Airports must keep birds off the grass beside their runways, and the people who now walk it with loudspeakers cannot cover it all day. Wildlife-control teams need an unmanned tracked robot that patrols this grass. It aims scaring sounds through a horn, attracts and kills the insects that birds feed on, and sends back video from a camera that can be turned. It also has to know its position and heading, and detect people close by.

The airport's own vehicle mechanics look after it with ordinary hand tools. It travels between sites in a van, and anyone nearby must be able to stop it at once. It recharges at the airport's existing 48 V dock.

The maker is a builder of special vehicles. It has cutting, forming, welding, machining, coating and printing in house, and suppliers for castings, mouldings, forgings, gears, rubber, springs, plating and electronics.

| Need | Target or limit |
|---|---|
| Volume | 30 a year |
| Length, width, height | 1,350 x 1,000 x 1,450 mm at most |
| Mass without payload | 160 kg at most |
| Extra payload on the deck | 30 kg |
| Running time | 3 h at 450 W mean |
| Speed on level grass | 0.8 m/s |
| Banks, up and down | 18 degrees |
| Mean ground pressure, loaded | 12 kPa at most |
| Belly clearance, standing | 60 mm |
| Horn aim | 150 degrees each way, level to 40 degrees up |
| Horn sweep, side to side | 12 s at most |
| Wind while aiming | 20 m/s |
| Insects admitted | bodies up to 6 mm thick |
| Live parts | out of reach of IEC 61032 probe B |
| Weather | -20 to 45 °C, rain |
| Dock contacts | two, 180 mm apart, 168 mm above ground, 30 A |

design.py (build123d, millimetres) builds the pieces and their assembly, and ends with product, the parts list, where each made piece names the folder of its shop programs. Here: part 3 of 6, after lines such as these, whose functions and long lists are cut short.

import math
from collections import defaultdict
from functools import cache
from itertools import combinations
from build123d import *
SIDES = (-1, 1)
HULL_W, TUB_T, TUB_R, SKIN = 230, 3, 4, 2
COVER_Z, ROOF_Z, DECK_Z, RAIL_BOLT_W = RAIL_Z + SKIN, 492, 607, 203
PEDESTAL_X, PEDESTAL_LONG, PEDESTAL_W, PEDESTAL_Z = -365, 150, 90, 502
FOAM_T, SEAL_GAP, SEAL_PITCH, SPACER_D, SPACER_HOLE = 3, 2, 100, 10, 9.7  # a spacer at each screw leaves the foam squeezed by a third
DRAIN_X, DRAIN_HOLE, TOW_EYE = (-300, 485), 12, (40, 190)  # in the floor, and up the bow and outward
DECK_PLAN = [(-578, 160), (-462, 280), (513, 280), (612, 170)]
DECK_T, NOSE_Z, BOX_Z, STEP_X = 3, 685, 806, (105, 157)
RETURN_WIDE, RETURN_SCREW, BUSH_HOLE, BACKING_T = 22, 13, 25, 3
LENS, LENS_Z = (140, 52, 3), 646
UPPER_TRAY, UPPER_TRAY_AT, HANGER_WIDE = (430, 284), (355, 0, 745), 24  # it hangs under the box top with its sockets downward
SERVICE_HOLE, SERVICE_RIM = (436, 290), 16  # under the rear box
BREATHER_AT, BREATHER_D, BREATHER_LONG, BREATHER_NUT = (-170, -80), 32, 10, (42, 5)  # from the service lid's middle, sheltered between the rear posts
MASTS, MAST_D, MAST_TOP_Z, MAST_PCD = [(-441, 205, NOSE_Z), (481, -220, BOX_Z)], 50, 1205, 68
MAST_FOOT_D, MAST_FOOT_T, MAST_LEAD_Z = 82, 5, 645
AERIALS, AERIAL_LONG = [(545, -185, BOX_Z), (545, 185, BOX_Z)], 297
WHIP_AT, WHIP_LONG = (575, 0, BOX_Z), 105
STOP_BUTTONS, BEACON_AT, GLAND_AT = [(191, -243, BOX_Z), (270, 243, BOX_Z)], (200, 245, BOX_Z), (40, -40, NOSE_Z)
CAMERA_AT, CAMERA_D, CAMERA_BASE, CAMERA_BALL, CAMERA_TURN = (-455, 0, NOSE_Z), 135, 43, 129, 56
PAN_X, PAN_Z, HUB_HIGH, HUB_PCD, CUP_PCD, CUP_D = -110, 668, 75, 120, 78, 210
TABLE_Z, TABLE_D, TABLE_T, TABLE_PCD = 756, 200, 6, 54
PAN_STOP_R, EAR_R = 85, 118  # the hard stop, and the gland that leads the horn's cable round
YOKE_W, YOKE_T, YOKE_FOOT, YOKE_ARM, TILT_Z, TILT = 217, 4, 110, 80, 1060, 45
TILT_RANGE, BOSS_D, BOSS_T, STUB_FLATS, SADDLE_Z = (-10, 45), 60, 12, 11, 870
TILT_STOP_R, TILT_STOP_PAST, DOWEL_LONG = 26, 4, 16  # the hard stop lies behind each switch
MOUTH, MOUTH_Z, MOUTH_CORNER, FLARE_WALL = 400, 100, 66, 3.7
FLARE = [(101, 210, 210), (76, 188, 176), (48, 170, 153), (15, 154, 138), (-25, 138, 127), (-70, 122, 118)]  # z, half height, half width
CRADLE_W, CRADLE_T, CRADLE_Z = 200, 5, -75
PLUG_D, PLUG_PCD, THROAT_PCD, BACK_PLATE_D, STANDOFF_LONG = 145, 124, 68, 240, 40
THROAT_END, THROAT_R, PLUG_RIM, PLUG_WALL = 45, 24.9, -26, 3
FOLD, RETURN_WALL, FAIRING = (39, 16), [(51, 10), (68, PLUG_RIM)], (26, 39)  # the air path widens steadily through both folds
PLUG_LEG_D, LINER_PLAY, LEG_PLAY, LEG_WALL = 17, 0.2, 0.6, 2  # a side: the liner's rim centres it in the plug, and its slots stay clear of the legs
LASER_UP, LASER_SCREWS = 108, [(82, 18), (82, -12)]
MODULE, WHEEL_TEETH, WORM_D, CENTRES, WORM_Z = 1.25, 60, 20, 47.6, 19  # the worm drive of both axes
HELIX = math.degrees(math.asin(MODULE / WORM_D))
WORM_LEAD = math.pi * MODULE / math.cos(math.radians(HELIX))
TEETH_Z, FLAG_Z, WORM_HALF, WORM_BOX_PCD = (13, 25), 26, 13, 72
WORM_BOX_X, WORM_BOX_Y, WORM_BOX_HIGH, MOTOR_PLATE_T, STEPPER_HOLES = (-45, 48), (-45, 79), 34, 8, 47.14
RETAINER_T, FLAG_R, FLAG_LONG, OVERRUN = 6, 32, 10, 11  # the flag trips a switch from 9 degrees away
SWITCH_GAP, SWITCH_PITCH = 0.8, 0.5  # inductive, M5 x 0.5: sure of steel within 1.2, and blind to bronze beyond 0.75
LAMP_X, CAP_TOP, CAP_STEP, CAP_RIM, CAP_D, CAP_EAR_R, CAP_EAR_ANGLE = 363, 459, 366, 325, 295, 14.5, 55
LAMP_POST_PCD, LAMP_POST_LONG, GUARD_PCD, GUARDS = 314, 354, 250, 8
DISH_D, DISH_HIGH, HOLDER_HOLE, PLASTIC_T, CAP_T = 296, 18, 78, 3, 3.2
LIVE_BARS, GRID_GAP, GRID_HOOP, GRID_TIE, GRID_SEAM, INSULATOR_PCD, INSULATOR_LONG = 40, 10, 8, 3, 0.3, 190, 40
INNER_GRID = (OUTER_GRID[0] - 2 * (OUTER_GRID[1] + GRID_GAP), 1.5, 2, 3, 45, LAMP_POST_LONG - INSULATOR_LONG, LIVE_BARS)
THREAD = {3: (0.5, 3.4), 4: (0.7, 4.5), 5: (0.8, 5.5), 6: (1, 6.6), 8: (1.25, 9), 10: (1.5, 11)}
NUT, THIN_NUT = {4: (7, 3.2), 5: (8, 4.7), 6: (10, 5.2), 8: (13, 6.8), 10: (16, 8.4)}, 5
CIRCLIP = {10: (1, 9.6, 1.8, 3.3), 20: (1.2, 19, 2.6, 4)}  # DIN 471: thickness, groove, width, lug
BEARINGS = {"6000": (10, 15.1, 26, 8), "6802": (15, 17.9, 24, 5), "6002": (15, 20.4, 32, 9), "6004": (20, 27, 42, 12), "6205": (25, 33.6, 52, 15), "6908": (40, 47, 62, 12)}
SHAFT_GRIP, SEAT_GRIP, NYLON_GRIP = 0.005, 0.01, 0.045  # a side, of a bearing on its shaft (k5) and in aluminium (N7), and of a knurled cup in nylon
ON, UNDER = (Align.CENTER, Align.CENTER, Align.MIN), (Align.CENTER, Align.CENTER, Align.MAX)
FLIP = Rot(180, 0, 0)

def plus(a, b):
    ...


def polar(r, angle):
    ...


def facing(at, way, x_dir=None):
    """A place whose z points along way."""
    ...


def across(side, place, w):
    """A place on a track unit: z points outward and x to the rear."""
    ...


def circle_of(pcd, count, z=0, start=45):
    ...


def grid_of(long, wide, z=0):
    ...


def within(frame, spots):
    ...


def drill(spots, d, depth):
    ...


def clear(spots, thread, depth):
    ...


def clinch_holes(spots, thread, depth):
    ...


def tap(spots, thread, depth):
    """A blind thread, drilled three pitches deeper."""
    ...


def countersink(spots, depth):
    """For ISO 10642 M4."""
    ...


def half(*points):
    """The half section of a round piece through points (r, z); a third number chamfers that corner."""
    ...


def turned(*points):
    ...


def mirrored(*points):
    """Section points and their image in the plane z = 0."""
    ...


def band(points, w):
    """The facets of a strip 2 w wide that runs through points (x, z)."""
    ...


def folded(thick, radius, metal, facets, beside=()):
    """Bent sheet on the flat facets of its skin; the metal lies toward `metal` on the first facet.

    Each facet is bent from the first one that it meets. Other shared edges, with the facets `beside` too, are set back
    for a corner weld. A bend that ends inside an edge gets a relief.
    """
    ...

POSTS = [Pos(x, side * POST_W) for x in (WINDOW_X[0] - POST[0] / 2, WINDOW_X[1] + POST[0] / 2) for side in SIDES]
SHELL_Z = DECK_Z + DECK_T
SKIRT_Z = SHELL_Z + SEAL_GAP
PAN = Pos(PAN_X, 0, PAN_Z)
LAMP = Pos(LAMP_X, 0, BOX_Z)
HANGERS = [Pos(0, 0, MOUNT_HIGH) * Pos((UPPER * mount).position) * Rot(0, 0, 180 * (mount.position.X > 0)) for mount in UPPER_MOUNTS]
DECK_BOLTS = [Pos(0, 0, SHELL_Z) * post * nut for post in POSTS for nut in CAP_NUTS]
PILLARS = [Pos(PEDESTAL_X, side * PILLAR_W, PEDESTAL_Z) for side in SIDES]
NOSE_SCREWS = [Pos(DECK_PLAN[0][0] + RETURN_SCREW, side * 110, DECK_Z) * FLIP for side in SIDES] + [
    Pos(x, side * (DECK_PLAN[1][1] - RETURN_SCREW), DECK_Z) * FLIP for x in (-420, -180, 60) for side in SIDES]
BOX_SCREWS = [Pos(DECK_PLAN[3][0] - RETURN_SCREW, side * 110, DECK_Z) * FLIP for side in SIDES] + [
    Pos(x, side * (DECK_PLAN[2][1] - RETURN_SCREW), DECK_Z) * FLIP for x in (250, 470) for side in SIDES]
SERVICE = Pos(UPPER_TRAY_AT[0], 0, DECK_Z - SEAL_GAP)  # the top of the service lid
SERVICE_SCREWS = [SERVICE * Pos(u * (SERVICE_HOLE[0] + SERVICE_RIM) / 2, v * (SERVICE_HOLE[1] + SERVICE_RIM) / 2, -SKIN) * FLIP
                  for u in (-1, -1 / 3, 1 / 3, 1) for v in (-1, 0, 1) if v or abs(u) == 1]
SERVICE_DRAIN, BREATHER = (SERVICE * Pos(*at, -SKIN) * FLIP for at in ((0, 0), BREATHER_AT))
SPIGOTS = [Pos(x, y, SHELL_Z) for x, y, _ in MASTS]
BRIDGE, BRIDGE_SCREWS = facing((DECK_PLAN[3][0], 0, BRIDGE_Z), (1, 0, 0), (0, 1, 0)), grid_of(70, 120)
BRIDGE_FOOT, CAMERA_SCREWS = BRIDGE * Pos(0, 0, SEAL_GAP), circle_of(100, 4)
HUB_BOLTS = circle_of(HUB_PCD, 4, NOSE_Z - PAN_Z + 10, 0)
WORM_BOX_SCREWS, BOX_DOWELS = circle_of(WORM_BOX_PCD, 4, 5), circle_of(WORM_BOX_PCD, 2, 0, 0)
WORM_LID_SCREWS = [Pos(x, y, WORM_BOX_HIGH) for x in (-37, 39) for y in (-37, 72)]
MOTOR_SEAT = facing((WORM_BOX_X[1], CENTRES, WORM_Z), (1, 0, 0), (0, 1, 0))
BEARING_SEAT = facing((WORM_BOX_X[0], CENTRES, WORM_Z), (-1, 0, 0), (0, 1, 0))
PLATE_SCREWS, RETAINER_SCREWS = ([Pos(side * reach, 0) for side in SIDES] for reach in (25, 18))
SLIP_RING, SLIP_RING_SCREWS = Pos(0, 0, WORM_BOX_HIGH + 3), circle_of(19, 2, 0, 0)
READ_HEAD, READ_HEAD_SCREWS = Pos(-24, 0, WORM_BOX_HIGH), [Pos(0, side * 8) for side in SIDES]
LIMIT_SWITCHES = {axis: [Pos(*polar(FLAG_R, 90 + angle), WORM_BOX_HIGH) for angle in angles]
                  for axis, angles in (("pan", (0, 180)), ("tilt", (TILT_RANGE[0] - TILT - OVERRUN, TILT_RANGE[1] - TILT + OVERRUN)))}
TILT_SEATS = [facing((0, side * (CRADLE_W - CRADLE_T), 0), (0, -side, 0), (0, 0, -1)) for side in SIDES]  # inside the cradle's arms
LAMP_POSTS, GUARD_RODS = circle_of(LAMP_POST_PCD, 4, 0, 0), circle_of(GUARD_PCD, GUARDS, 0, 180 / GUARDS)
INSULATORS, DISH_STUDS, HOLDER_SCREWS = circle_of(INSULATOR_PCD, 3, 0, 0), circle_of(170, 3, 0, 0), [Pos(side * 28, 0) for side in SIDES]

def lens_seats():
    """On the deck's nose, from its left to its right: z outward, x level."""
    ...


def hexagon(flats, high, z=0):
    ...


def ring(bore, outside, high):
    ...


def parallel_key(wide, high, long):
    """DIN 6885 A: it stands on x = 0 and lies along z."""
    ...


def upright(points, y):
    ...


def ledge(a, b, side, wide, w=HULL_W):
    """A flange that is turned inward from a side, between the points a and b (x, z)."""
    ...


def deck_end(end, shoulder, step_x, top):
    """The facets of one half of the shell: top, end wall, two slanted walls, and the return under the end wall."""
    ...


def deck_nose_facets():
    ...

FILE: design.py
def deck_box_facets():
    x, w = DECK_PLAN[2]
    step = [(STEP_X[1], BOX_Z), (STEP_X[0], NOSE_Z)]
    return [*deck_end(DECK_PLAN[3], DECK_PLAN[2], STEP_X[1], BOX_Z), *band(step, w),
            *(upright([(STEP_X[0], SKIRT_Z), (x, SKIRT_Z), (x, BOX_Z), *step], side * w) for side in SIDES),
            *(ledge((STEP_X[0], SKIRT_Z), (x, SKIRT_Z), side, RETURN_WIDE, w) for side in SIDES)]


MAST_CLAMP = MAST_FOOT_T + SEAL_GAP + SKIN


def mast_screws(mast):
    return within(Pos(mast), circle_of(MAST_PCD, 4, SEAL_GAP + MAST_FOOT_T))


def make_deck_nose():
    with BuildPart() as shell:
        add(folded(SKIN, SKIN, (0, 0, -1), deck_nose_facets(), deck_box_facets()))
        for seat in lens_seats():
            with BuildSketch(Plane(seat)):
                RectangleRounded(LENS[0] - 16, LENS[1] - 16, 4)
            extrude(amount=-SKIN, mode=Mode.SUBTRACT)
        drill([Pos(PAN_X, 0, NOSE_Z)], 90.4, SKIN)
        clear(within(PAN, HUB_BOLTS), 8, 10 + SKIN)
        clear(within(Pos(CAMERA_AT), CAMERA_SCREWS), 4, SKIN)
        drill([Pos(CAMERA_AT)], BUSH_HOLE, SKIN)
        drill([Pos(MASTS[0])], MAST_D + 0.6, SKIN)
        drill([Pos(GLAND_AT)], 16.3, SKIN)
        clinch_holes(mast_screws(MASTS[0]), 5, MAST_CLAMP)
        clinch_holes(NOSE_SCREWS, 4, SKIRT_Z - DECK_Z + SKIN)
    return shell.part


def make_deck_box():
    with BuildPart() as shell:
        add(folded(SKIN, SKIN, (0, 0, -1), deck_box_facets(), deck_nose_facets()))
        drill([Pos(MASTS[1])], MAST_D + 0.6, SKIN)
        drill([*map(Pos, STOP_BUTTONS), Pos(BEACON_AT)], 22.3, SKIN)
        drill([*map(Pos, AERIALS)], 16.3, SKIN)
        drill([LAMP], 12, SKIN)
        drill([LAMP * GRID_LEAD, Pos(WHIP_AT)], 12.3, SKIN)
        clear(within(LAMP, LAMP_POSTS), 5, SKIN)
        clear(within(LAMP, HOLDER_SCREWS), 4, SKIN)
        drill(within(LAMP, DISH_STUDS), 4, SKIN)
        drill([BRIDGE], 20, SKIN)
        clear(within(BRIDGE, BRIDGE_SCREWS), 4, SKIN)
        clinch_holes(mast_screws(MASTS[1]), 5, MAST_CLAMP)
        clinch_holes(BOX_SCREWS, 4, SKIRT_Z - DECK_Z + SKIN)
    return shell.part


def make_deck_stiffener():
    """A channel under the pan bearing, standing on the deck floor before and behind the front posts"""
    top = NOSE_Z - SKIN - SHELL_Z
    with BuildPart() as channel:
        add(folded(SKIN, SKIN, (1, 0, 0), band([(-100, 0), (-100, top), (100, top), (100, 0)], 225)))
        drill([Pos(0, 0, top)], 90.4, SKIN)
        clear(circle_of(HUB_PCD, 4, top, 0), 8, SKIN)
        with BuildSketch(Plane.YZ):
            with Locations(*((side * 120, top / 2 - 2) for side in SIDES)):
                RectangleRounded(160, 36, 12)
        extrude(amount=100, both=True, mode=Mode.SUBTRACT)
    return channel.part


def make_deck_floor():
    with BuildPart() as floor:
        with BuildSketch(Plane.XY.offset(DECK_Z)):
            Polygon(*((x, -w) for x, w in DECK_PLAN), *reversed(DECK_PLAN), align=None)
        extrude(amount=DECK_T)
        clear(DECK_BOLTS + within(Pos(0, 0, SHELL_Z - PEDESTAL_Z), PILLARS), 6, DECK_T)
        clear(SPIGOTS, 6, DECK_T)
        with BuildSketch(Plane(SERVICE)):
            RectangleRounded(*SERVICE_HOLE, 8)
        extrude(amount=SEAL_GAP + DECK_T, mode=Mode.SUBTRACT)
        clinch_holes(SERVICE_SCREWS, 4, SKIN + SEAL_GAP + DECK_T)
        drill(within(Pos(0, 0, SHELL_Z), POSTS[2:]), BUSH_HOLE, DECK_T)
        clear(NOSE_SCREWS + BOX_SCREWS, 4, DECK_T)
    return floor.part


def make_deck_gasket():
    with BuildPart() as gasket:
        with BuildSketch(Plane.XY.offset(SHELL_Z)):
            plan = Polygon(*((x, -w) for x, w in DECK_PLAN), *reversed(DECK_PLAN), align=None)
            offset(plan, -RETURN_WIDE, kind=Kind.INTERSECTION, mode=Mode.SUBTRACT)
        extrude(amount=FOAM_T)
        drill(NOSE_SCREWS + BOX_SCREWS, SPACER_HOLE, DECK_T + FOAM_T)
    return gasket.part


SERVICE_LID = [size + 2 * SERVICE_RIM for size in SERVICE_HOLE]


def make_service_lid():
    """A plain cover: every plug of the upper tray faces it"""
    with BuildPart() as lid:
        with BuildSketch(Plane(SERVICE)):
            RectangleRounded(*SERVICE_LID, 8)
        extrude(amount=-SKIN)
        clear(SERVICE_SCREWS, 4, SKIN)
        drill([SERVICE_DRAIN], DRAIN_HOLE, SKIN)
        drill([BREATHER], BREATHER_D + 0.3, SKIN)
    return lid.part


def make_tray_hanger():
    """Welded under the box top; z = 0 is the underside of its foot"""
    high = BOX_Z - SKIN - HANGERS[0].position.Z
    with BuildPart() as hanger:
        add(folded(SKIN, SKIN, (0, 0, 1), band([(-10, 0), (16, 0), (16, high - SKIN), (36, high - SKIN)], HANGER_WIDE / 2)))
        clinch_holes([FLIP], 6, SKIN)
    return hanger.part


def make_camera_gasket():
    with BuildPart() as gasket:
        add(ring(80, 120, FOAM_T))
        drill(within(Pos(0, 0, FOAM_T), CAMERA_SCREWS), SPACER_HOLE, FOAM_T)
    return gasket.part

def make_bridge_gasket():
    with BuildPart() as gasket:
        with BuildSketch():
            RectangleRounded(88, 138, 8)
            RectangleRounded(54, 104, 6, mode=Mode.SUBTRACT)
        extrude(amount=FOAM_T)
        drill(within(Pos(0, 0, FOAM_T), BRIDGE_SCREWS), SPACER_HOLE, FOAM_T)
    return gasket.part


def make_service_gasket():
    with BuildPart() as gasket:
        with BuildSketch(Plane(SERVICE)):
            RectangleRounded(*SERVICE_LID, 8)
            RectangleRounded(*SERVICE_HOLE, 8, mode=Mode.SUBTRACT)
        extrude(amount=FOAM_T)
        drill(SERVICE_SCREWS, SPACER_HOLE, DECK_T + FOAM_T)
    return gasket.part


def make_aerial_backing():
    return ring(16.3, 56, BACKING_T)  # spreads a knock over the skin


def make_post_backing():
    return ring(THREAD[5][1], 56, BACKING_T)


def make_lens():
    with BuildPart() as lens:
        with BuildSketch():
            RectangleRounded(*LENS[:2], 3)
        extrude(amount=LENS[2])
    return lens.part


def lamp_module():
    """A potted row of LEDs behind a lens"""
    with BuildPart() as module:
        Box(LENS[0] - 4, LENS[1] - 6, 9, align=UNDER)
        with GridLocations(22, 1, 5, 1):
            Cylinder(5, 1.5, align=ON)
    return module.part


def make_mast_foot():
    with BuildPart() as foot:
        add(ring(MAST_D + 0.2, MAST_FOOT_D, MAST_FOOT_T))
        clear(circle_of(MAST_PCD, 4, MAST_FOOT_T), 5, MAST_FOOT_T)
    return foot.part


def make_mast_gasket():
    with BuildPart() as gasket:
        add(ring(MAST_D + 1, MAST_FOOT_D + 2, FOAM_T))
        drill(circle_of(MAST_PCD, 4, FOAM_T), SPACER_HOLE, FOAM_T)
    return gasket.part


MAST_LONG = MAST_TOP_Z - SHELL_Z - 2
MAST_LEAD = facing((MAST_D / 2, 0, MAST_LEAD_Z - SHELL_Z - 2), (1, 0, 0))


def make_mast():
    """It goes on through the deck to a spigot on its floor, so that the skin takes no bending"""
    with BuildPart() as mast:
        add(ring(MAST_D - 4, MAST_D, MAST_LONG))
        drill([MAST_LEAD], 16, 6)
    return mast.part


def make_mast_spigot():
    with BuildPart() as spigot:
        turned((3, 0), (MAST_D / 2 - 2.25, 0, 0.5), (MAST_D / 2 - 2.25, 14, 3), (3, 14))
    return spigot.part


MAST_STUD, MAST_PITCH = 25.4, 1.814


def make_mast_plug():
    """Its stud is the marine antenna mount's 1"-14 UNS, and its bore takes the lead's TNC plug"""
    r = MAST_STUD / 2
    with BuildPart() as plug:
        turned((8.5, -8, 0.5), (22.9, -8, 1), (22.9, 0), (MAST_D / 2, 0), (MAST_D / 2, 6, 0.5), (r - 1.3, 6), (r - 1.3, 10), (r, 10), (r, 22, 1.2), (8.5, 22))
    return plug.part


def satellite_antenna():
    """The TNC socket stands in the middle of its thread; a seam parts base and dome."""
    with BuildPart() as antenna:
        with BuildSketch(Plane.XZ):
            with BuildLine():
                Polyline((0, 79), (0, 6), (5.5, 6), (5.5, 18), (MAST_STUD / 2, 18), (MAST_STUD / 2, 0), (33, 0), (36, 14), (49, 19), (49, 38), (48, 38), (48, 39.5), (49, 39.5), (49, 50))
                RadiusArc((49, 50), (26, 76), -31)
                RadiusArc((26, 76), (0, 79), -115)
            make_face()
        revolve()
    return antenna.part


def whip_antenna():
    with BuildPart() as whip:
        turned((0, -9), (6, -9), (6, 0), (9, 0), (9, 12, 1), (6, 14), (4.5, WHIP_LONG, 1.5), (0, WHIP_LONG))
    return whip.part


def rod_antenna():
    with BuildPart() as rod:
        turned((0, -12), (8, -12), (8, 0), (13, 0), (13, 36, 1), (10, 36), (10, AERIAL_LONG, 3), (0, AERIAL_LONG))
    return rod.part


def stop_button_body():
    with BuildPart() as body:
        turned((0, -45), (9, -45), (9, -13), (11, -13), (11, 0), (14.75, 0), (14.75, 11, 1), (8.1, 11), (8.1, 2), (0, 2))
        with Locations((0, 0, -47)):
            Box(14, 14, 30, align=ON)
    return body.part


def stop_button_head():
    with BuildPart() as head:
        turned((0, 7), (8, 7), (8, 20), (20, 20, 1), (20, 33), (14, 38), (0, 39))
    return head.part


def beacon():
    with BuildPart() as lamp:
        turned((0, -16), (11, -16), (11, 0), (27.5, 0), (27.5, 35), (0, 35))
        fillet(lamp.edges().sort_by(Axis.Z)[-1], 8)
    return lamp.part


def radio_bridge():
    with BuildPart() as case:
        Box(96, 152, 28, align=ON)
        fillet(case.edges().filter_by(Axis.Z), 10)
        fillet(case.edges().group_by(Axis.Z)[-1], 5)
        with BuildSketch(Plane.XZ.offset(25)):  # the seam of its plug cover
            Rectangle(100, 64)
            RectangleRounded(94, 54, 4, mode=Mode.SUBTRACT)
        extrude(amount=1.5, mode=Mode.SUBTRACT)
        drill(within(FLIP, BRIDGE_SCREWS), 4, 9)
    return case.part


# ---------------------------------------------------------------- pan-tilt camera; x is its line of sight
CAMERA_FORK, CHEEK_SCREW_W, CHEEK_SCREW_Z = 84, 50, (-5, 28)  # the screws of its cheeks lie in wells at the back


def camera_base():
    with BuildPart() as base:
        turned((0, 0), (CAMERA_D / 2, 0), (CAMERA_D / 2, CAMERA_BASE, 0.6), (20.05, CAMERA_BASE), (20.05, CAMERA_BASE - 10), (24, CAMERA_BASE - 10), (24, CAMERA_BASE - 16), (0, CAMERA_BASE - 16))
        drill(within(FLIP, CAMERA_SCREWS), 4, 9)
    return base.part


def camera_fork():
    r = CAMERA_D / 2
    with BuildPart() as fork:
        with BuildSketch(Plane.XZ):
            with BuildLine():
                Polyline((r, CAMERA_BALL), (r, CAMERA_BASE + 0.2), (20, CAMERA_BASE + 0.2), (20, CAMERA_BASE - 10.1), (23.8, CAMERA_BASE - 10.1), (23.8, CAMERA_BASE - 15.9), (0, CAMERA_BASE - 15.9), (0, CAMERA_BALL + r))
                RadiusArc((0, CAMERA_BALL + r), (r, CAMERA_BALL), r)
            make_face()
        revolve()
        with Locations(Pos(0, 0, CAMERA_BALL) * Rot(90, 0, 0)):
            Cylinder(r - 0.5, CAMERA_FORK, mode=Mode.SUBTRACT)
            Cylinder(10.05, CAMERA_FORK + 20.2, mode=Mode.SUBTRACT)
        with BuildSketch(Plane.YZ):
            with Locations((0, CAMERA_BALL + 30)):
                SlotOverall(200, CAMERA_FORK, rotation=90)
        extrude(amount=r, both=True, mode=Mode.SUBTRACT)
        drill([facing((-r, side * CHEEK_SCREW_W, CAMERA_BALL + z), (-1, 0, 0)) for side in SIDES for z in CHEEK_SCREW_Z], 7, 44)
    return fork.part


CAMERA_EYES = [(facing((55, 0, 0), (1, 0, 0)), 31), (Rot(0, -42, 0) * facing((61, 0, 0), (1, 0, 0)), 12)]  # the lens, and the infrared lamp above it


def camera_head():
    with BuildPart() as head:
        Sphere(CAMERA_D / 2 - 1, rotation=(90, 0, 0))
        Box(CAMERA_D, CAMERA_FORK - 0.4, CAMERA_D, mode=Mode.INTERSECT)
        Cylinder(10, CAMERA_FORK + 20, rotation=(90, 0, 0))
        for seat, r in CAMERA_EYES:
            with Locations(seat):
                Cylinder(r, 15, align=ON, mode=Mode.SUBTRACT)
    return head.part


def camera_glass(eye):
    with BuildPart() as glass:
        with Locations(CAMERA_EYES[eye][0]):
            Cylinder(CAMERA_EYES[eye][1], 3, align=ON)
    return glass.part


# ================================================================ pan unit; z counts from the hub's foot
PAN_BEARINGS = (0, HUB_HIGH - 24)
PAN_BOX = facing((0, 0, 0), (0, 0, -1), (0, 1, 0))
HUB_DOWELS = within(PAN_BOX, BOX_DOWELS)
FLANGE_Z, TABLE_UP = NOSE_Z - PAN_Z, TABLE_Z - PAN_Z
SPIGOT_PROUD, GLAND_THREAD_DEEP, GLAND_BORE_DEEP = 1, 9, 13  # the spindle stands over the coated yoke, so that the gland seals on its end
SPINDLE_TOP = TABLE_UP + TABLE_T + YOKE_T + SPIGOT_PROUD
CUP_SCREWS = circle_of(CUP_PCD, 4, HUB_HIGH + SKIN, 0)
STOP_SCREW, STOP_DOWEL = Pos(PAN_STOP_R, 0, HUB_HIGH + SKIN), Pos(-PAN_STOP_R, 0)  # they meet at 174 degrees either way
WHEEL_KEY_Z, WHEEL_NUT = 13, (20, 32, 6)
SPINDLE_LEADS = [(3.2, 1.5, 5), (-3.2, 2.2, 4), (-2.6, -3.2, 3), (1, -4.4, 2), (4, -3.2, 2)]  # tilt motor, tilt encoder, laser, the two tilt switches
SPINDLE_BORE, SLIP_RING_LONG, SLIP_FLANGE_T, RING_SEAT = 13, 36, 2.5, 1


def make_pan_hub():
    """Two 6908 and a lip seal. The upper bearing lies on its shoulder; the lower one is pressed up to the spacer, just short of its own"""
    with BuildPart() as hub:
        seat = BEARINGS["6908"][2] / 2 - SEAT_GRIP
        turned((seat, 0, 0.5), (45, 0, 1), (45, FLANGE_Z), (70, FLANGE_Z, 0.5), (70, FLANGE_Z + 10, 1), (45, FLANGE_Z + 10), (45, HUB_HIGH, 0.5), (seat, HUB_HIGH, 0.5),
               (seat, PAN_BEARINGS[1]), (28, PAN_BEARINGS[1]), (28, 12.1), (seat, 12.1))
        clear(HUB_BOLTS, 8, 10)
        tap(within(FLIP, circle_of(WORM_BOX_PCD, 4)), 5, 12)
        drill(HUB_DOWELS, 3.98, DOWEL_LONG - 3)
        drill(HUB_DOWELS, 3.8, DOWEL_LONG - 1)
        tap(circle_of(CUP_PCD, 4, HUB_HIGH, 0), 4, 10)
    return hub.part


PAN_SPACER_LONG = PAN_BEARINGS[1] - BEARINGS["6908"][3]


def make_bearing_spacer():
    """Leads the wheel nut's force from one inner ring to the other, past the balls; its rib centres it in the hub until the spindle is in"""
    end = PAN_SPACER_LONG / 2
    with BuildPart() as spacer:
        turned(*mirrored((20.1, end, 0.5), (23, end), (23, 2), (27.5, 2, 0.5)))
    return spacer.part


def wheel_seat():
    """Section points of the keyed seat and the M20 x 1 thread for a worm wheel, from the wheel's foot outward."""
    return [(11, 0), (11, FLAG_Z - 2, 0.3), (9.2, FLAG_Z - 2), (9.2, FLAG_Z), (10, FLAG_Z), (10, WORM_BOX_HIGH - 1, 0.8)]


def make_pan_spindle():
    """Hollow for the slip ring and the tilt leads, which turn with it"""
    seat, collar = [(r, -z, *rest) for r, z, *rest in reversed(wheel_seat())], PAN_BEARINGS[1] + 12
    seat[-1] = (11, 0.3)
    with BuildPart() as spindle:
        turned((SPINDLE_BORE / 2, 1 - WORM_BOX_HIGH), *seat, (20 + SHAFT_GRIP, 0.3, 1), (20 + SHAFT_GRIP, collar), (22.5, collar, 0.5), (22.5, TABLE_UP - 9), (33, TABLE_UP - 9, 0.5), (33, TABLE_UP, 0.5),
               (12, TABLE_UP), (12, SPINDLE_TOP, 0.5), (SPINDLE_BORE / 2, SPINDLE_TOP))
        drill([Pos(0, 0, SPINDLE_TOP)], 20, GLAND_THREAD_DEEP)  # M20 x 1.5, for a gland
        drill([Pos(0, 0, SPINDLE_TOP)], 18.5, GLAND_BORE_DEEP)
        with Locations((7.5, 0, -WHEEL_KEY_Z)):
            add(parallel_key(6, 6, 14), mode=Mode.SUBTRACT)
        drill(circle_of(TABLE_PCD, 4, TABLE_UP), 6, 9)
    return spindle.part


def slip_ring_body():
    """A capsule, flanged on the pan lid, that stands up into the spindle"""
    with BuildPart() as body:
        turned((0, SLIP_FLANGE_T), (13, SLIP_FLANGE_T), (13, 0), (6.2, 0), (6.2, -SLIP_RING_LONG, 0.5), (2.55, -SLIP_RING_LONG), (2.55, -28), (4.05, -28), (4.05, -6), (0, -6))
        clear(within(Pos(0, 0, SLIP_FLANGE_T), SLIP_RING_SCREWS), 3, SLIP_FLANGE_T)
    return body.part


def slip_ring_rotor():
    """Its rubber collar grips the spindle's bore"""
    r, end = SPINDLE_BORE / 2, -SLIP_RING_LONG - 1
    with BuildPart() as rotor:
        turned((0, -6.1), (4, -6.1), (4, -27.9), (2.5, -27.9), (2.5, end), (r, end), (r, end - 6, 1), (0, end - 6))
    return rotor.part


def make_pan_cup():
    """The round pedestal: a spun cover over the hub."""
    top, r = HUB_HIGH + SKIN, CUP_D / 2
    with BuildPart() as cup:
        with BuildSketch(Plane.XZ) as section:
            Polygon((25, top - SKIN), (r - SKIN, top - SKIN), (r - SKIN, FLANGE_Z + 1), (r, FLANGE_Z + 1), (r, top), (25, top), align=None)
            for at, radius in (((r, top), 8), ((r - SKIN, top - SKIN), 8 - SKIN)):
                fillet(section.vertices().sort_by_distance(at)[0], radius)
        revolve()
        clear(CUP_SCREWS, 4, SKIN)
        clinch_holes([STOP_SCREW], 6, SKIN)
    return cup.part


def make_turntable():
    with BuildPart() as table:
        with BuildSketch():
            Circle(TABLE_D / 2)
            with Locations((EAR_R / 2, 0)):
                SlotCenterToCenter(EAR_R, 28)
        extrude(amount=TABLE_T)
        drill([Pos(0, 0, TABLE_T)], 24.3, TABLE_T)
        clear(circle_of(TABLE_PCD, 4, TABLE_T), 6, TABLE_T)
        drill([Pos(0, 0, TABLE_T) * STOP_DOWEL], 5.98, TABLE_T)
        drill([Pos(EAR_R, 0, TABLE_T)], 16, TABLE_T)  # M16 x 1.5
    return table.part


YOKE_HIGH = TILT_Z - TABLE_Z - TABLE_T


def stub_slot():
    with BuildSketch() as slot:
        with Locations((0, YOKE_ARM / 2 - 7.6)):
            RectangleRounded(STUB_FLATS + 0.2, YOKE_ARM, 2)
    return slot.sketch


BOSS_SCREWS, BOSS_SINK, BOSS_SLIT, BOSS_POCKET = circle_of(45, 2, BOSS_T, 0), 6, 1.5, 20
PINCH_SCREW = facing((11, 18, BOSS_T / 2), (1, 0, 0))


def make_yoke_boss():
    """A split clamp on the stub's flats, which take the tilt torque; it is pinched first, and then bolted to the yoke"""
    with BuildPart() as boss:
        with BuildSketch():
            Circle(BOSS_D / 2)
            RectangleRounded(STUB_FLATS + 0.02, BOSS_POCKET, 3, mode=Mode.SUBTRACT)
            Rectangle(BOSS_SLIT, BOSS_D, align=(Align.CENTER, Align.MIN), mode=Mode.SUBTRACT)
        extrude(amount=BOSS_T)
        clear(BOSS_SCREWS, 5, BOSS_T)
        drill(BOSS_SCREWS, 9.5, BOSS_SINK)
        drill([PINCH_SCREW * Pos(0, 0, 20)], 8, 20)
        clear([PINCH_SCREW], 4, PINCH_SCREW.position.X)
        tap([PINCH_SCREW], 4, 27)
    return boss.part


def tilt_stop_slot():
    """The stop dowel under the horn's axis meets its ends."""
    play = 0.2
    past = TILT_STOP_PAST - math.degrees(play / TILT_STOP_R)
    low, high = TILT_RANGE[0] - past, TILT_RANGE[1] + past
    with BuildSketch() as slot:
        SlotArc(Edge.make_three_point_arc(*(polar(TILT_STOP_R, 270 - angle) for angle in (low, (low + high) / 2, high))), 6 + 2 * play)
    return slot.sketch


BOSS_SEATS = [across(side, (0, YOKE_HIGH), YOKE_W) * Rot(0, 0, 90 + 90 * side) for side in SIDES]
BOSS_THREADS = [seat * Pos(0, 0, -BOSS_T) * screw for seat in BOSS_SEATS for screw in BOSS_SCREWS]


def make_yoke():
    """The stub axles' flats drop into the open slots."""
    arm = [(YOKE_FOOT / 2, 0), (YOKE_FOOT / 2, 62), (YOKE_ARM / 2, 80), (YOKE_ARM / 2, YOKE_HIGH)]
    arm += [(-x, z) for x, z in reversed(arm)]
    with BuildPart() as yoke:
        add(folded(YOKE_T, YOKE_T, (0, 0, 1), band([(-YOKE_FOOT / 2, 0), (YOKE_FOOT / 2, 0)], YOKE_W) + [upright(arm, side * YOKE_W) for side in SIDES]))
        for side in SIDES:
            end = Plane((0, side * (YOKE_W - YOKE_T / 2), YOKE_HIGH), (1, 0, 0), (0, -1, 0))
            with BuildSketch(end):
                Circle(YOKE_ARM / 2)
            extrude(amount=YOKE_T / 2, both=True)
            with BuildSketch(end):
                add(stub_slot())
                add(tilt_stop_slot())
            extrude(amount=YOKE_T / 2, both=True, mode=Mode.SUBTRACT)
        drill([Pos(0, 0, YOKE_T)], 24.3, YOKE_T)
        clear(circle_of(TABLE_PCD, 4, YOKE_T), 6, YOKE_T)
        drill(BOSS_THREADS, 5, YOKE_T)
    return yoke.part


def make_yoke_gusset():
    with BuildPart() as gusset:
        with BuildSketch(Plane.YZ):
            Polygon((0, 5), (5, 0), (35, 0), (35, 5), (5, 55), (0, 55), align=None)
        extrude(amount=YOKE_T / 2, both=True)
    return gusset.part


# ---------------------------------------------------------------- worm drive, twice; the wheel's axis is z and the worm's is x
THRUST_SEAT = (BEARINGS["6000"][2] - 0.01, BEARINGS["6000"][3])


def make_worm_box():
    """Two dowels set the mesh. It is packed with worm gear grease, and its lid and plates are bedded on flange sealant"""
    (x0, x1), (y0, y1) = WORM_BOX_X, WORM_BOX_Y
    with BuildPart() as box:
        with Locations((x0, y0)):
            Box(x1 - x0, y1 - y0, WORM_BOX_HIGH, align=Align.MIN)
        drill([Pos(0, 0, WORM_BOX_HIGH)], 82, WORM_BOX_HIGH - 5)
        drill([Pos(0, 0, 5)], 52, 5)
        with BuildSketch(Plane.XY.offset(5)):
            with Locations((x0 + 12, CENTRES + 2)):
                RectangleRounded(100, 31, 7, align=(Align.MIN, Align.CENTER))
        extrude(amount=WORM_BOX_HIGH, mode=Mode.SUBTRACT)
        drill([BEARING_SEAT], *THRUST_SEAT)
        drill([BEARING_SEAT], 22, 14)
        clear(WORM_BOX_SCREWS, 5, 5)
        drill(within(Pos(0, 0, 5), BOX_DOWELS), 4.02, 5)
        tap(WORM_LID_SCREWS, 3, 8)
        tap(within(MOTOR_SEAT, PLATE_SCREWS), 4, 9.5)
        tap(within(BEARING_SEAT, RETAINER_SCREWS), 3, 7)
    return box.part


def worm_lid(axis):
    """Carries the encoder's read head and two switches; the pan lid carries the slip ring too"""
    (x0, x1), (y0, y1) = WORM_BOX_X, WORM_BOX_Y
    lift = Pos(0, 0, 3)
    with BuildPart() as lid:
        with BuildSketch(Plane.XY.offset(WORM_BOX_HIGH)):
            with Locations((x0, y0)):
                RectangleRounded(x1 - x0, y1 - y0, 2, align=Align.MIN)
            if axis == "pan":
                Circle(6.3, mode=Mode.SUBTRACT)
        extrude(amount=3)
        if axis == "pan":
            drill(within(SLIP_RING, SLIP_RING_SCREWS), 3, 3)
        clear(within(lift, WORM_LID_SCREWS + within(READ_HEAD, READ_HEAD_SCREWS)), 3, 3)
        drill([lift * READ_HEAD], 6, 3)
        drill(within(lift, LIMIT_SWITCHES[axis]), 5, 3)
    return lid.part


def make_pan_lid():
    return worm_lid("pan")


def make_tilt_lid():
    return worm_lid("tilt")


MOTOR_PILOT, MOTOR_PILOT_DEEP, PLATE_SEAT, PLATE_SHOULDER, PLATE_SIZE = 38.15, 2, 23.988, 1, (64, 58)


def make_motor_plate():
    """NEMA 23: pilot 38.1, holes 47.14 apart. A 6802 in line with the pilot keeps the tooth force off the motor's shaft"""
    top = Pos(0, 0, MOTOR_PLATE_T)
    with BuildPart() as plate:
        Box(*PLATE_SIZE, MOTOR_PLATE_T, align=ON)
        drill([top], MOTOR_PILOT, MOTOR_PILOT_DEEP)
        drill([top], 21, MOTOR_PLATE_T)
        drill([top], PLATE_SEAT, MOTOR_PLATE_T - PLATE_SHOULDER)
        drill(grid_of(STEPPER_HOLES, STEPPER_HOLES, MOTOR_PLATE_T), 5, MOTOR_PLATE_T)
        countersink(within(top, PLATE_SCREWS), MOTOR_PLATE_T)
    return plate.part


RETAINER_SIZE, RETAINER_POCKET = (46, 30), (20, 4)


def make_bearing_retainer():
    """Shuts the box over the worm's end"""
    with BuildPart() as plate:
        Box(*RETAINER_SIZE, RETAINER_T, align=ON)
        drill([FLIP], *RETAINER_POCKET)
        clear(within(Pos(0, 0, RETAINER_T), RETAINER_SCREWS), 3, RETAINER_T)
    return plate.part


WHEEL_PITCH_R, NUT_Z = MODULE * WHEEL_TEETH / 2 / math.cos(math.radians(HELIX)), FLAG_Z + RING_SEAT


def hobbed_point(side, y, z):
    """The point of the wheel's flank that the worm's flank touches at the height y, in the plane z from its axis; the backlash is 0.12."""
    def flank(y):
        r = math.hypot(CENTRES - y, z)
        return side * (WORM_LEAD / 4 + 0.06 - (r - WORM_D / 2) * math.tan(math.radians(20))) - WORM_LEAD * math.asin(z / r) / math.tau

    x = (WHEEL_PITCH_R - y) * 0.02 / (flank(y + 0.01) - flank(y - 0.01))
    return Vector(x, y, z).rotate(Axis.Z, math.degrees((x - flank(y)) / WHEEL_PITCH_R))


def tooth_gap():
    """The room between two teeth, on the y axis, as the hob leaves it."""
    sections, reach = [], (TEETH_Z[1] - TEETH_Z[0] + 1) / 2
    for z in (k * reach / 2 for k in range(-2, 3)):
        root, crest = CENTRES - math.sqrt((WORM_TIP + MODULE / 2) ** 2 - z ** 2), WHEEL_PITCH_R + 1.8 * MODULE
        up, down = ([hobbed_point(side, y, z) for y in (root, (root + crest) / 2, crest)] for side in SIDES)
        sections.append(Wire([Edge.make_three_point_arc(*up), Edge.make_line(up[2], down[2]), Edge.make_three_point_arc(*down[::-1]), Edge.make_line(down[0], up[0])]))
    return Solid.make_loft(sections)


def worm_wheel():
    """A stock wheel, hobbed with a throat that wraps the worm, and supplied with this bore and hub; one tooth stands on the y axis"""
    rim = WHEEL_PITCH_R + 1.7 * MODULE
    with BuildPart() as wheel:
        turned((11.01, 0), (22.5, 0, 0.5), (22.5, TEETH_Z[0]), (rim, TEETH_Z[0]), (rim, TEETH_Z[1]), (19.98, TEETH_Z[1]), (19.98, NUT_Z, 0.3), (11.01, NUT_Z))
        Box(13.8, 6, NUT_Z, align=(Align.MIN, Align.CENTER, Align.MIN), mode=Mode.SUBTRACT)  # keyway to DIN 6885
        with Locations((0, 0, WORM_Z)):
            Torus(CENTRES, CENTRES - WHEEL_PITCH_R - MODULE, mode=Mode.SUBTRACT)
            with PolarLocations(0, WHEEL_TEETH, 180 / WHEEL_TEETH):
                add(tooth_gap(), mode=Mode.SUBTRACT)
    return wheel.part


def make_flag_ring():
    """The switches' steel target on the wheel's face; they drop out over its notch"""
    with BuildPart() as flag:
        with BuildSketch():
            Circle(FLAG_R + 5)
            Circle(20.05, mode=Mode.SUBTRACT)
            with Locations((0, FLAG_R + 4)):
                RectangleRounded(FLAG_LONG, 16, 1, mode=Mode.SUBTRACT)
        extrude(amount=FLAG_Z - TEETH_Z[1])
    return flag.part


WORM_ROOT, WORM_TIP = WORM_D / 2 - 1.25 * MODULE, WORM_D / 2 + MODULE
WORM_JOURNALS = (10.006, 14.99)  # tight in the 6000, which takes the thrust, and free to float in the 6802
WORM_SET_SCREW, WORM_END = facing((0, -7.5, 42), (0, -1, 0)), WORM_BOX_X[1] + PLATE_SHOULDER + BEARINGS["6802"][3]


def worm_blank(stock=0):
    """stock: a side, on the two journals, which are ground after hardening."""
    journal, neck = WORM_BOX_X[0] + BEARINGS["6000"][3], WORM_ROOT - 0.5
    r, far, groove = WORM_JOURNALS[0] / 2 + stock, WORM_JOURNALS[1] / 2 + stock, WORM_BOX_X[0] - CIRCLIP[10][0] - 0.1
    crest = WORM_HALF + 1 - (WORM_TIP - neck)  # the thread runs out on 45 degree chamfers
    with BuildPart() as blank:
        turned((0, groove - 2), (r, groove - 2, 0.5), (r, groove), (CIRCLIP[10][1] / 2, groove), (CIRCLIP[10][1] / 2, WORM_BOX_X[0]), (r, WORM_BOX_X[0]), (r, journal), (6.5, journal), (6.5, -28), (neck, -28, 0.5),
               (neck, -WORM_HALF - 1), (WORM_TIP, -crest), (WORM_TIP, crest), (neck, WORM_HALF + 1), (neck, WORM_BOX_X[1] - 0.5), (far, WORM_BOX_X[1] - 0.5), (far, WORM_END, 0.5),
               (4.01, WORM_END), (4.01, 33), (3.9, 33), (3.9, 32), (0, 32))
    return blank.part


def make_worm():
    """One start, right hand, with hardened flanks; at 3.6 degrees it locks itself"""
    def gap(r):
        return WORM_LEAD / 4 + (r - WORM_D / 2) * math.tan(math.radians(20))

    top = WORM_TIP + 0.3
    with BuildPart() as worm:
        add(worm_blank())
        turn = Solid.sweep(half((WORM_ROOT, -gap(WORM_ROOT)), (top, -gap(top)), (top, gap(top)), (WORM_ROOT, gap(WORM_ROOT))), Edge.make_helix(WORM_LEAD, WORM_LEAD, WORM_D / 2), is_frenet=True)
        for k in range(-4, 4):
            add(Pos(0, 0, k * WORM_LEAD) * turn, mode=Mode.SUBTRACT)
        drill([WORM_SET_SCREW * Pos(0, 0, 1)], 4, 6)
    return worm.part


def stepper_case():
    with BuildPart() as case:
        with BuildSketch():
            RectangleRounded(56.4, 56.4, 4)
        extrude(amount=5)
        with BuildSketch(Plane.XY.offset(5)):
            Rectangle(56.4, 56.4)
            with Locations(*grid_of(54, 54)):
                RectangleRounded(17, 17, 4, mode=Mode.SUBTRACT)
        extrude(amount=51)
        Cylinder(19.05, 1.6, align=UNDER)
        drill(grid_of(STEPPER_HOLES, STEPPER_HOLES, 5), 5.1, 5)
        drill([Pos(0, 0, 46)], 36.4, 36)
        drill([Pos(0, 0, 10)], 8.1, 12)
    return case.part


def stepper_rotor():
    with BuildPart() as rotor:
        turned((0, -21), (4, -21, 0.4), (4, 10.1), (18, 10.1), (18, 45.9), (0, 45.9))
        with Locations((0, 4.5, -21)):
            Box(8, 2, 15, align=ON, mode=Mode.SUBTRACT)
    return rotor.part


def read_head():
    with BuildPart() as head:
        Box(10, 24, 4.5, align=UNDER)
        drill(READ_HEAD_SCREWS, 3, 4)
    return head.part


SWITCH_TIP = FLAG_Z + SWITCH_GAP - WORM_BOX_HIGH


def limit_switch():
    """Screwed down on the flag ring, backed off to its gap, and locked by its nut"""
    with BuildPart() as switch:
        turned((0, SWITCH_TIP), (2.5, SWITCH_TIP), (2.5, 3), (4, 3), (4, 6), (2.5, 6), (2.5, 16), (0, 16))
    return switch.part


# ================================================================ horn; z runs out of the mouth, x toward its top
def flare_body(inset):
    """The flare's outside, or with inset its inside: round-cornered sections on a curve that opens to the mouth."""
    floor = FLARE[-1][0] + inset
    with BuildPart() as body:
        for k, (z, *halves) in enumerate(FLARE):
            near, far = FLARE[max(k - 1, 0)], FLARE[min(k + 1, len(FLARE) - 1)]
            slopes = [(near[n] - far[n]) / (near[0] - far[0]) for n in (1, 2)]
            high, wide = (inset * math.hypot(1, slope) for slope in slopes)
            corner = ((high + wide) / math.sqrt(2) - inset * math.hypot(1, sum(slopes) / math.sqrt(2))) / (math.sqrt(2) - 1)
            with BuildSketch(Plane.XY.offset(z)):
                RectangleRounded(2 * (halves[0] - high), 2 * (halves[1] - wide), MOUTH_CORNER - corner)
        loft()
        with BuildSketch(Plane.XY.offset(MOUTH_Z)):
            RectangleRounded(MOUTH - 2 * inset, MOUTH - 2 * inset, MOUTH_CORNER - inset)
        extrude(amount=floor - MOUTH_Z, taper=3, mode=Mode.INTERSECT)
        fillet(body.edges().filter_by(lambda edge: FLARE[1][0] < edge.bounding_box().min.Z and edge.bounding_box().max.Z < MOUTH_Z - 0.1), 6 - inset)
        fillet(body.edges().group_by(Axis.Z)[0], 8 - inset)
    return body.part


FLARE_FLOOR = FLARE[-1][0] + FLARE_WALL
FLARE_DRAIN = Pos(-106, 0)  # at the lowest place when the horn looks up
PLUG_SCREWS, THROAT_SCREWS = circle_of(PLUG_PCD, 4), circle_of(THROAT_PCD, 4, 0, 0)


def make_flare():
    with BuildPart() as flare:
        add(flare_body(0))
        add(flare_body(FLARE_WALL), mode=Mode.SUBTRACT)
        drill([Pos(0, 0, FLARE_FLOOR + 1)], 50, FLARE_WALL + 1)
        drill([Pos(0, 0, FLARE_FLOOR + 1) * FLARE_DRAIN], 8, FLARE_WALL + 1)
        clear(within(Pos(0, 0, FLARE_FLOOR + 1), PLUG_SCREWS), 5, FLARE_WALL + 1)
    return flare.part


def make_plug():
    """The reflector: it turns the sound back over the throat, and out along the flare."""
    r, rim, shoulder, apex, wall = PLUG_D / 2, PLUG_RIM, 15, MOUTH_Z - 25, PLUG_WALL
    with BuildPart() as plug:
        with BuildSketch(Plane.XZ):
            for inset, mode in ((0, Mode.ADD), (wall, Mode.SUBTRACT)):
                with Locations((0, shoulder)):
                    Ellipse(r - inset, apex - shoulder - inset, mode=mode)
            with Locations((0, shoulder)):
                Rectangle(2 * r, 2 * r, align=(Align.CENTER, Align.MAX), mode=Mode.SUBTRACT)
            with Locations((r, rim)):
                Rectangle(wall, shoulder - rim, align=(Align.MAX, Align.MIN))
            split(bisect_by=Plane.YZ)
        revolve()
        with Locations(*within(Pos(0, 0, FLARE_FLOOR), PLUG_SCREWS)):
            Cylinder(PLUG_LEG_D / 2, shoulder - FLARE_FLOOR - 5, align=ON)
        drill(within(Pos(0, 0, FLARE_FLOOR) * FLIP, PLUG_SCREWS), 6, 12)
    return plug.part


def make_plug_liner():
    """Inside the plug: a cone and a round fold turn the sound over the throat's lip, into a return that opens from 3,100 to 11,300 mm2"""
    (wide, high), (waist, rim) = FOLD, RETURN_WALL
    top, r, slot = THROAT_END + high + 2.5, PLUG_D / 2 - PLUG_WALL - LINER_PLAY, PLUG_LEG_D + 2 * LEG_PLAY
    outside = [(r, PLUG_RIM), (r, PLUG_RIM + 5), plus(waist, (2.5, 0)), (wide + 2, top - 12), (wide - 9, top), (0, top)]
    legs = [Rot(0, 0, angle) * Pos(PLUG_PCD / 2 + slot / 2, 0) for angle in range(45, 360, 90)]
    with BuildPart() as liner:
        with BuildSketch(Plane.XY.offset(PLUG_RIM)):  # a wall round each of the plug's legs keeps the return closed
            with Locations(*legs):
                SlotCenterToCenter(slot, slot + 2 * LEG_WALL)
        extrude(amount=THROAT_END - PLUG_RIM)
        revolve(half((0, PLUG_RIM), *outside), Axis.Z, mode=Mode.INTERSECT)
        with BuildSketch(Plane.XZ):
            Polygon((0, THROAT_END), (1 + wide, THROAT_END), waist, rim, *outside, align=None)
            with Locations((1 + wide / 2, THROAT_END)):
                Ellipse(wide / 2, high, mode=Mode.SUBTRACT)
        revolve()
        with BuildSketch(Plane.XY.offset(PLUG_RIM)):
            with Locations(*legs):
                SlotCenterToCenter(slot, slot)
        extrude(amount=top - PLUG_RIM, mode=Mode.SUBTRACT)
    return liner.part


def make_throat_fairing():
    """Rounds the second fold, from the throat's outside onto the flare's floor"""
    (wide, high), bore, edge = FAIRING, THROAT_R + 0.3, 1.4
    with BuildPart() as fairing:
        with BuildSketch(Plane.XZ):
            with Locations((bore, 0)):
                Rectangle(wide + edge, high + edge, align=Align.MIN)
            with Locations((bore + wide + edge, high + edge)):
                Ellipse(wide, high, mode=Mode.SUBTRACT)
        revolve()
    return fairing.part


def make_throat():
    """Takes the driver's 1 3/8-18 UNEF stud, and leads its sound forward into the plug"""
    back = CRADLE_Z - 6
    with BuildPart() as throat:
        turned((17.46, back), (42, back, 0.5), (42, CRADLE_Z, 0.5), (THROAT_R, CRADLE_Z), (THROAT_R, THROAT_END, 1), (THROAT_R - 2, THROAT_END), (14, back + 30), (14, back + 22), (17.9, back + 22), (17.9, back + 17), (17.46, back + 17))
        countersink(within(Pos(0, 0, back) * FLIP, THROAT_SCREWS), 6)
    return throat.part


def compression_driver():
    with BuildPart() as driver:
        turned((0, -32), (50, -32, 4), (50, -6), (44, 0), (17.46, 0), (17.46, 15, 1), (12.5, 15), (6, -12), (0, -12))
    return driver.part


def make_cradle():
    """Carries the horn between the stub axles; the worm box lies inside its right arm."""
    low, high, reach = -75, 12, 94
    arm = [(low, CRADLE_Z), (high, CRADLE_Z), (high, CRADLE_Z + 28), (reach, CRADLE_Z + 28), (reach, 36), (70, 48), (-30, 48), (-48, 30), (low, CRADLE_Z + 28)]
    with BuildPart() as cradle:
        add(folded(CRADLE_T, 7, (0, 0, 1), band([(low, CRADLE_Z), (high, CRADLE_Z)], CRADLE_W) + [upright(arm, side * CRADLE_W) for side in SIDES]))
        with Locations((0, 0, CRADLE_Z)):
            Cylinder(74, CRADLE_T, align=ON)
        top = Pos(0, 0, CRADLE_Z + CRADLE_T)
        drill([top], 50, CRADLE_T)
        clear(within(top, PLUG_SCREWS), 5, CRADLE_T)
        drill(within(top, THROAT_SCREWS), 4, CRADLE_T)
        drill(TILT_SEATS, 29, CRADLE_T)
        for seat in TILT_SEATS:
            clear(within(seat, circle_of(WORM_BOX_PCD, 4)), 5, CRADLE_T)
        clear(within(TILT_SEATS[1], BOX_DOWELS), 4, CRADLE_T)
        drill([across(-1, at, CRADLE_W) for at in LASER_SCREWS], 4, CRADLE_T)
    return cradle.part


TILT_STOP = Pos(0, TILT_STOP_R)


def make_bearing_carrier():
    """A 6002 for the tilt axis, bolted outside the cradle's arm; it carries the stop dowel, and the dowels of the worm box."""
    with BuildPart() as carrier:
        seat = BEARINGS["6002"][2] / 2 - SEAT_GRIP
        turned((seat, 0, 0.5), (42, 0, 0.5), (42, 11, 1), (13, 11), (13, 9), (seat, 9))
        drill(circle_of(WORM_BOX_PCD, 4, 11), 5, 11)
        drill(within(FLIP, BOX_DOWELS), 3.98, 11)
        drill([TILT_STOP * FLIP], 6.03, 11)
    return carrier.part


STUB_SHOULDER = YOKE_W - YOKE_T - CRADLE_W + CRADLE_T

def stub_axle(inner):
    """z = 0 is the inside of the cradle's arm, and -z outward; the flats lie in the yoke's slot."""
    end, r = -STUB_SHOULDER - YOKE_T - BOSS_T + 0.5, 7.5 + SHAFT_GRIP
    with BuildPart() as stub:
        turned((0, end), (r, end, 0.5), (r, -CRADLE_T), (10, -CRADLE_T), (10, 1 - CRADLE_T), (13, 1 - CRADLE_T), (13, 0, 0.3), *inner)
        with PolarLocations(STUB_FLATS / 2 + 5, 2, TILT):
            with Locations((0, 0, -STUB_SHOULDER)):
                Box(10, 20, YOKE_T + BOSS_T, align=UNDER, mode=Mode.SUBTRACT)
        tap([Pos(0, 0, end) * FLIP], 8, 22)
    return stub.part


def make_drive_stub():
    """Holds the tilt worm wheel still while the horn turns round it"""
    with BuildPart() as stub:
        add(stub_axle([*wheel_seat(), (0, WORM_BOX_HIGH - 1)]))
        with Locations((7.5, 0, WHEEL_KEY_Z)):
            add(parallel_key(6, 6, 14), mode=Mode.SUBTRACT)
    return stub.part


def make_plain_stub():
    return stub_axle([(9, 0), (9, 10, 1), (0, 10)])


def make_standoff():
    """Its stud clamps cradle, flare and plug together."""
    with BuildPart() as standoff:
        hexagon(10, STANDOFF_LONG)
        turned((0, -17), (2.5, -17, 0.5), (2.5, -2), (1.9, -2), (1.9, 0), (0, 0))
        tap([Pos(0, 0, STANDOFF_LONG)], 5, 12)
    return standoff.part


def make_back_plate():
    """Guards the driver and its leads."""
    with BuildPart() as plate:
        with BuildSketch():
            Circle(BACK_PLATE_D / 2)
            Circle(8, mode=Mode.SUBTRACT)
            with PolarLocations(92, 12):
                SlotOverall(28, 10, mode=Mode.SUBTRACT)
        extrude(amount=SKIN)
        clear(within(Pos(0, 0, SKIN), PLUG_SCREWS), 5, SKIN)
    return plate.part


def laser():
    """A green beam along the horn's line, on a foot outside the cradle's left arm."""
    with BuildPart() as module:
        with Locations((LASER_UP, -CRADLE_W - 5, -27)):
            Cylinder(12, 107, align=ON)
        with Locations((LASER_SCREWS[0][0] - 8, -CRADLE_W, -22)):
            Box(28, 6, 50, align=(Align.MIN, Align.MAX, Align.MIN))
        drill([Pos(LASER_UP, -CRADLE_W - 5, 80)], 16, 3)
        clear([across(-1, at, CRADLE_W + 6) for at in LASER_SCREWS], 4, 6)
    return module.part


# ================================================================ insect lamp; z counts from the box top
GRID_LEAD, GRID_RING_T, LAMP_PLATE_T = Pos(-80, 0), 1.5, 3
GRID_TAB, CONDUIT = 150, (5, 6, LAMP_POST_LONG + 20)  # the live grid's terminal, and the tube that its lead rises in
GRID_STUD = Pos(*polar(INSULATOR_PCD / 2, GRID_TAB))
GRID_LUG = GRID_STUD * Pos(0, 0, INNER_GRID[5] + NUT[4][1])
DISH_DRAINS = circle_of(210, GUARDS, 0, 0)


def formed_cup(points, corner, inset):
    """The solid of a formed cup whose outside runs from the axis through points (r, z) down to its rim; inset gives the inside."""
    top, rim = points[0][1], points[-1][1]
    ring_points = [(r - inset, z - inset) for r, z in points[:-1]] + [(points[-1][0] - inset, rim)]
    with BuildPart() as cup:
        with BuildSketch(Plane.XZ) as section:
            Polygon((0, rim), *reversed(ring_points), (0, top - inset), align=None)
            for k, at in enumerate(ring_points[:-1]):
                fillet(section.vertices().sort_by_distance(at)[0], corner + inset if k % 2 else corner + PLASTIC_T - inset)
        revolve()
    return cup.part


def lamp_cap_body(inset):
    """A drum, with an ear blended out of it over each post."""
    with BuildPart() as ear:
        with BuildSketch(Plane.XY.offset(CAP_RIM)) as plan:
            reach = LAMP_POST_PCD / 2 + (CAP_EAR_R - inset) / math.sin(math.radians(CAP_EAR_ANGLE))
            Polygon((reach, 0), *(plus((reach, 0), polar(100, 180 - side * CAP_EAR_ANGLE)) for side in (1, -1)), align=None)
            fillet(plan.vertices().sort_by(Axis.X)[-1], CAP_EAR_R - inset)
        extrude(amount=CAP_STEP - inset - CAP_RIM, taper=2.5)
        fillet(ear.edges().group_by(Axis.Z)[-1], 6 - inset)
    with BuildPart() as body:
        add(formed_cup([(CAP_D / 2, CAP_TOP), (CAP_D / 2 + 6, CAP_RIM)], 5, inset))
        with PolarLocations(0, len(LAMP_POSTS)):
            add(ear.part)
    return body.part


def make_lamp_cap():
    with BuildPart() as cap:
        add(lamp_cap_body(0))
        add(lamp_cap_body(CAP_T), mode=Mode.SUBTRACT)
        clear([Pos(0, 0, CAP_TOP)], 8, CAP_T)
    return cap.part


def lamp_dish_body(inset):
    return formed_cup([(DISH_D / 2 - 2, 0), (DISH_D / 2, -DISH_HIGH)], 3, inset)


def make_lamp_dish():
    """Catches the insects. It stands on spacers, so that rain runs out under it; holder and conduit are sealed on the box top. It is drawn as it is formed, bottom up."""
    with BuildPart() as dish:
        add(lamp_dish_body(0))
        add(lamp_dish_body(PLASTIC_T), mode=Mode.SUBTRACT)
        drill(GUARD_RODS, 5.5, PLASTIC_T)
        drill([Location()], HOLDER_HOLE, PLASTIC_T)
        drill([GRID_LEAD], 22, PLASTIC_T)
        drill(DISH_DRAINS, 12, PLASTIC_T)
        clear(DISH_STUDS, 4, PLASTIC_T)
    return dish.part


def make_lamp_post():
    with BuildPart() as post:
        turned((0, 0), (5, 0, 0.5), (5, LAMP_POST_LONG, 0.5), (0, LAMP_POST_LONG))
        tap([FLIP, Pos(0, 0, LAMP_POST_LONG)], 5, 12)
    return post.part


GUARD_LONG = LAMP_POST_LONG + LAMP_PLATE_T + 6


def make_guard_rod():
    with BuildPart() as rod:
        turned((0, 0), (2.5, 0, 0.5), (2.5, GUARD_LONG, 0.5), (0, GUARD_LONG))
    return rod.part


def make_lamp_plate():
    """Ties posts, rods and grids together under the cap; a nut driver reaches the live grid's terminal through it"""
    top = Pos(0, 0, LAMP_PLATE_T)
    with BuildPart() as plate:
        with BuildSketch():
            Circle(GUARD_PCD / 2 + 12)
            with PolarLocations(0, 2, angular_range=180):
                SlotCenterToCenter(LAMP_POST_PCD, 14)
            with PolarLocations(54, 3):
                Circle(31, mode=Mode.SUBTRACT)
        extrude(amount=LAMP_PLATE_T)
        clear(within(top, LAMP_POSTS + GUARD_RODS + INSULATORS), 5, LAMP_PLATE_T)
        clear([top], 6, LAMP_PLATE_T)
        drill([top * GRID_LEAD], 12, LAMP_PLATE_T)
        drill([top * GRID_STUD], 28, LAMP_PLATE_T)
    return plate.part


CAP_SPACER_LONG = CAP_TOP - CAP_T - LAMP_POST_LONG - LAMP_PLATE_T


def make_cap_spacer():
    """Holds the cap; its eye is for hanging the lamp alone"""
    with BuildPart() as spacer:
        turned((0, 0), (12, 0, 0.5), (12, CAP_SPACER_LONG, 0.5), (0, CAP_SPACER_LONG))
        tap([FLIP], 6, 14)
        tap([Pos(0, 0, CAP_SPACER_LONG)], 8, 14)
    return spacer.part
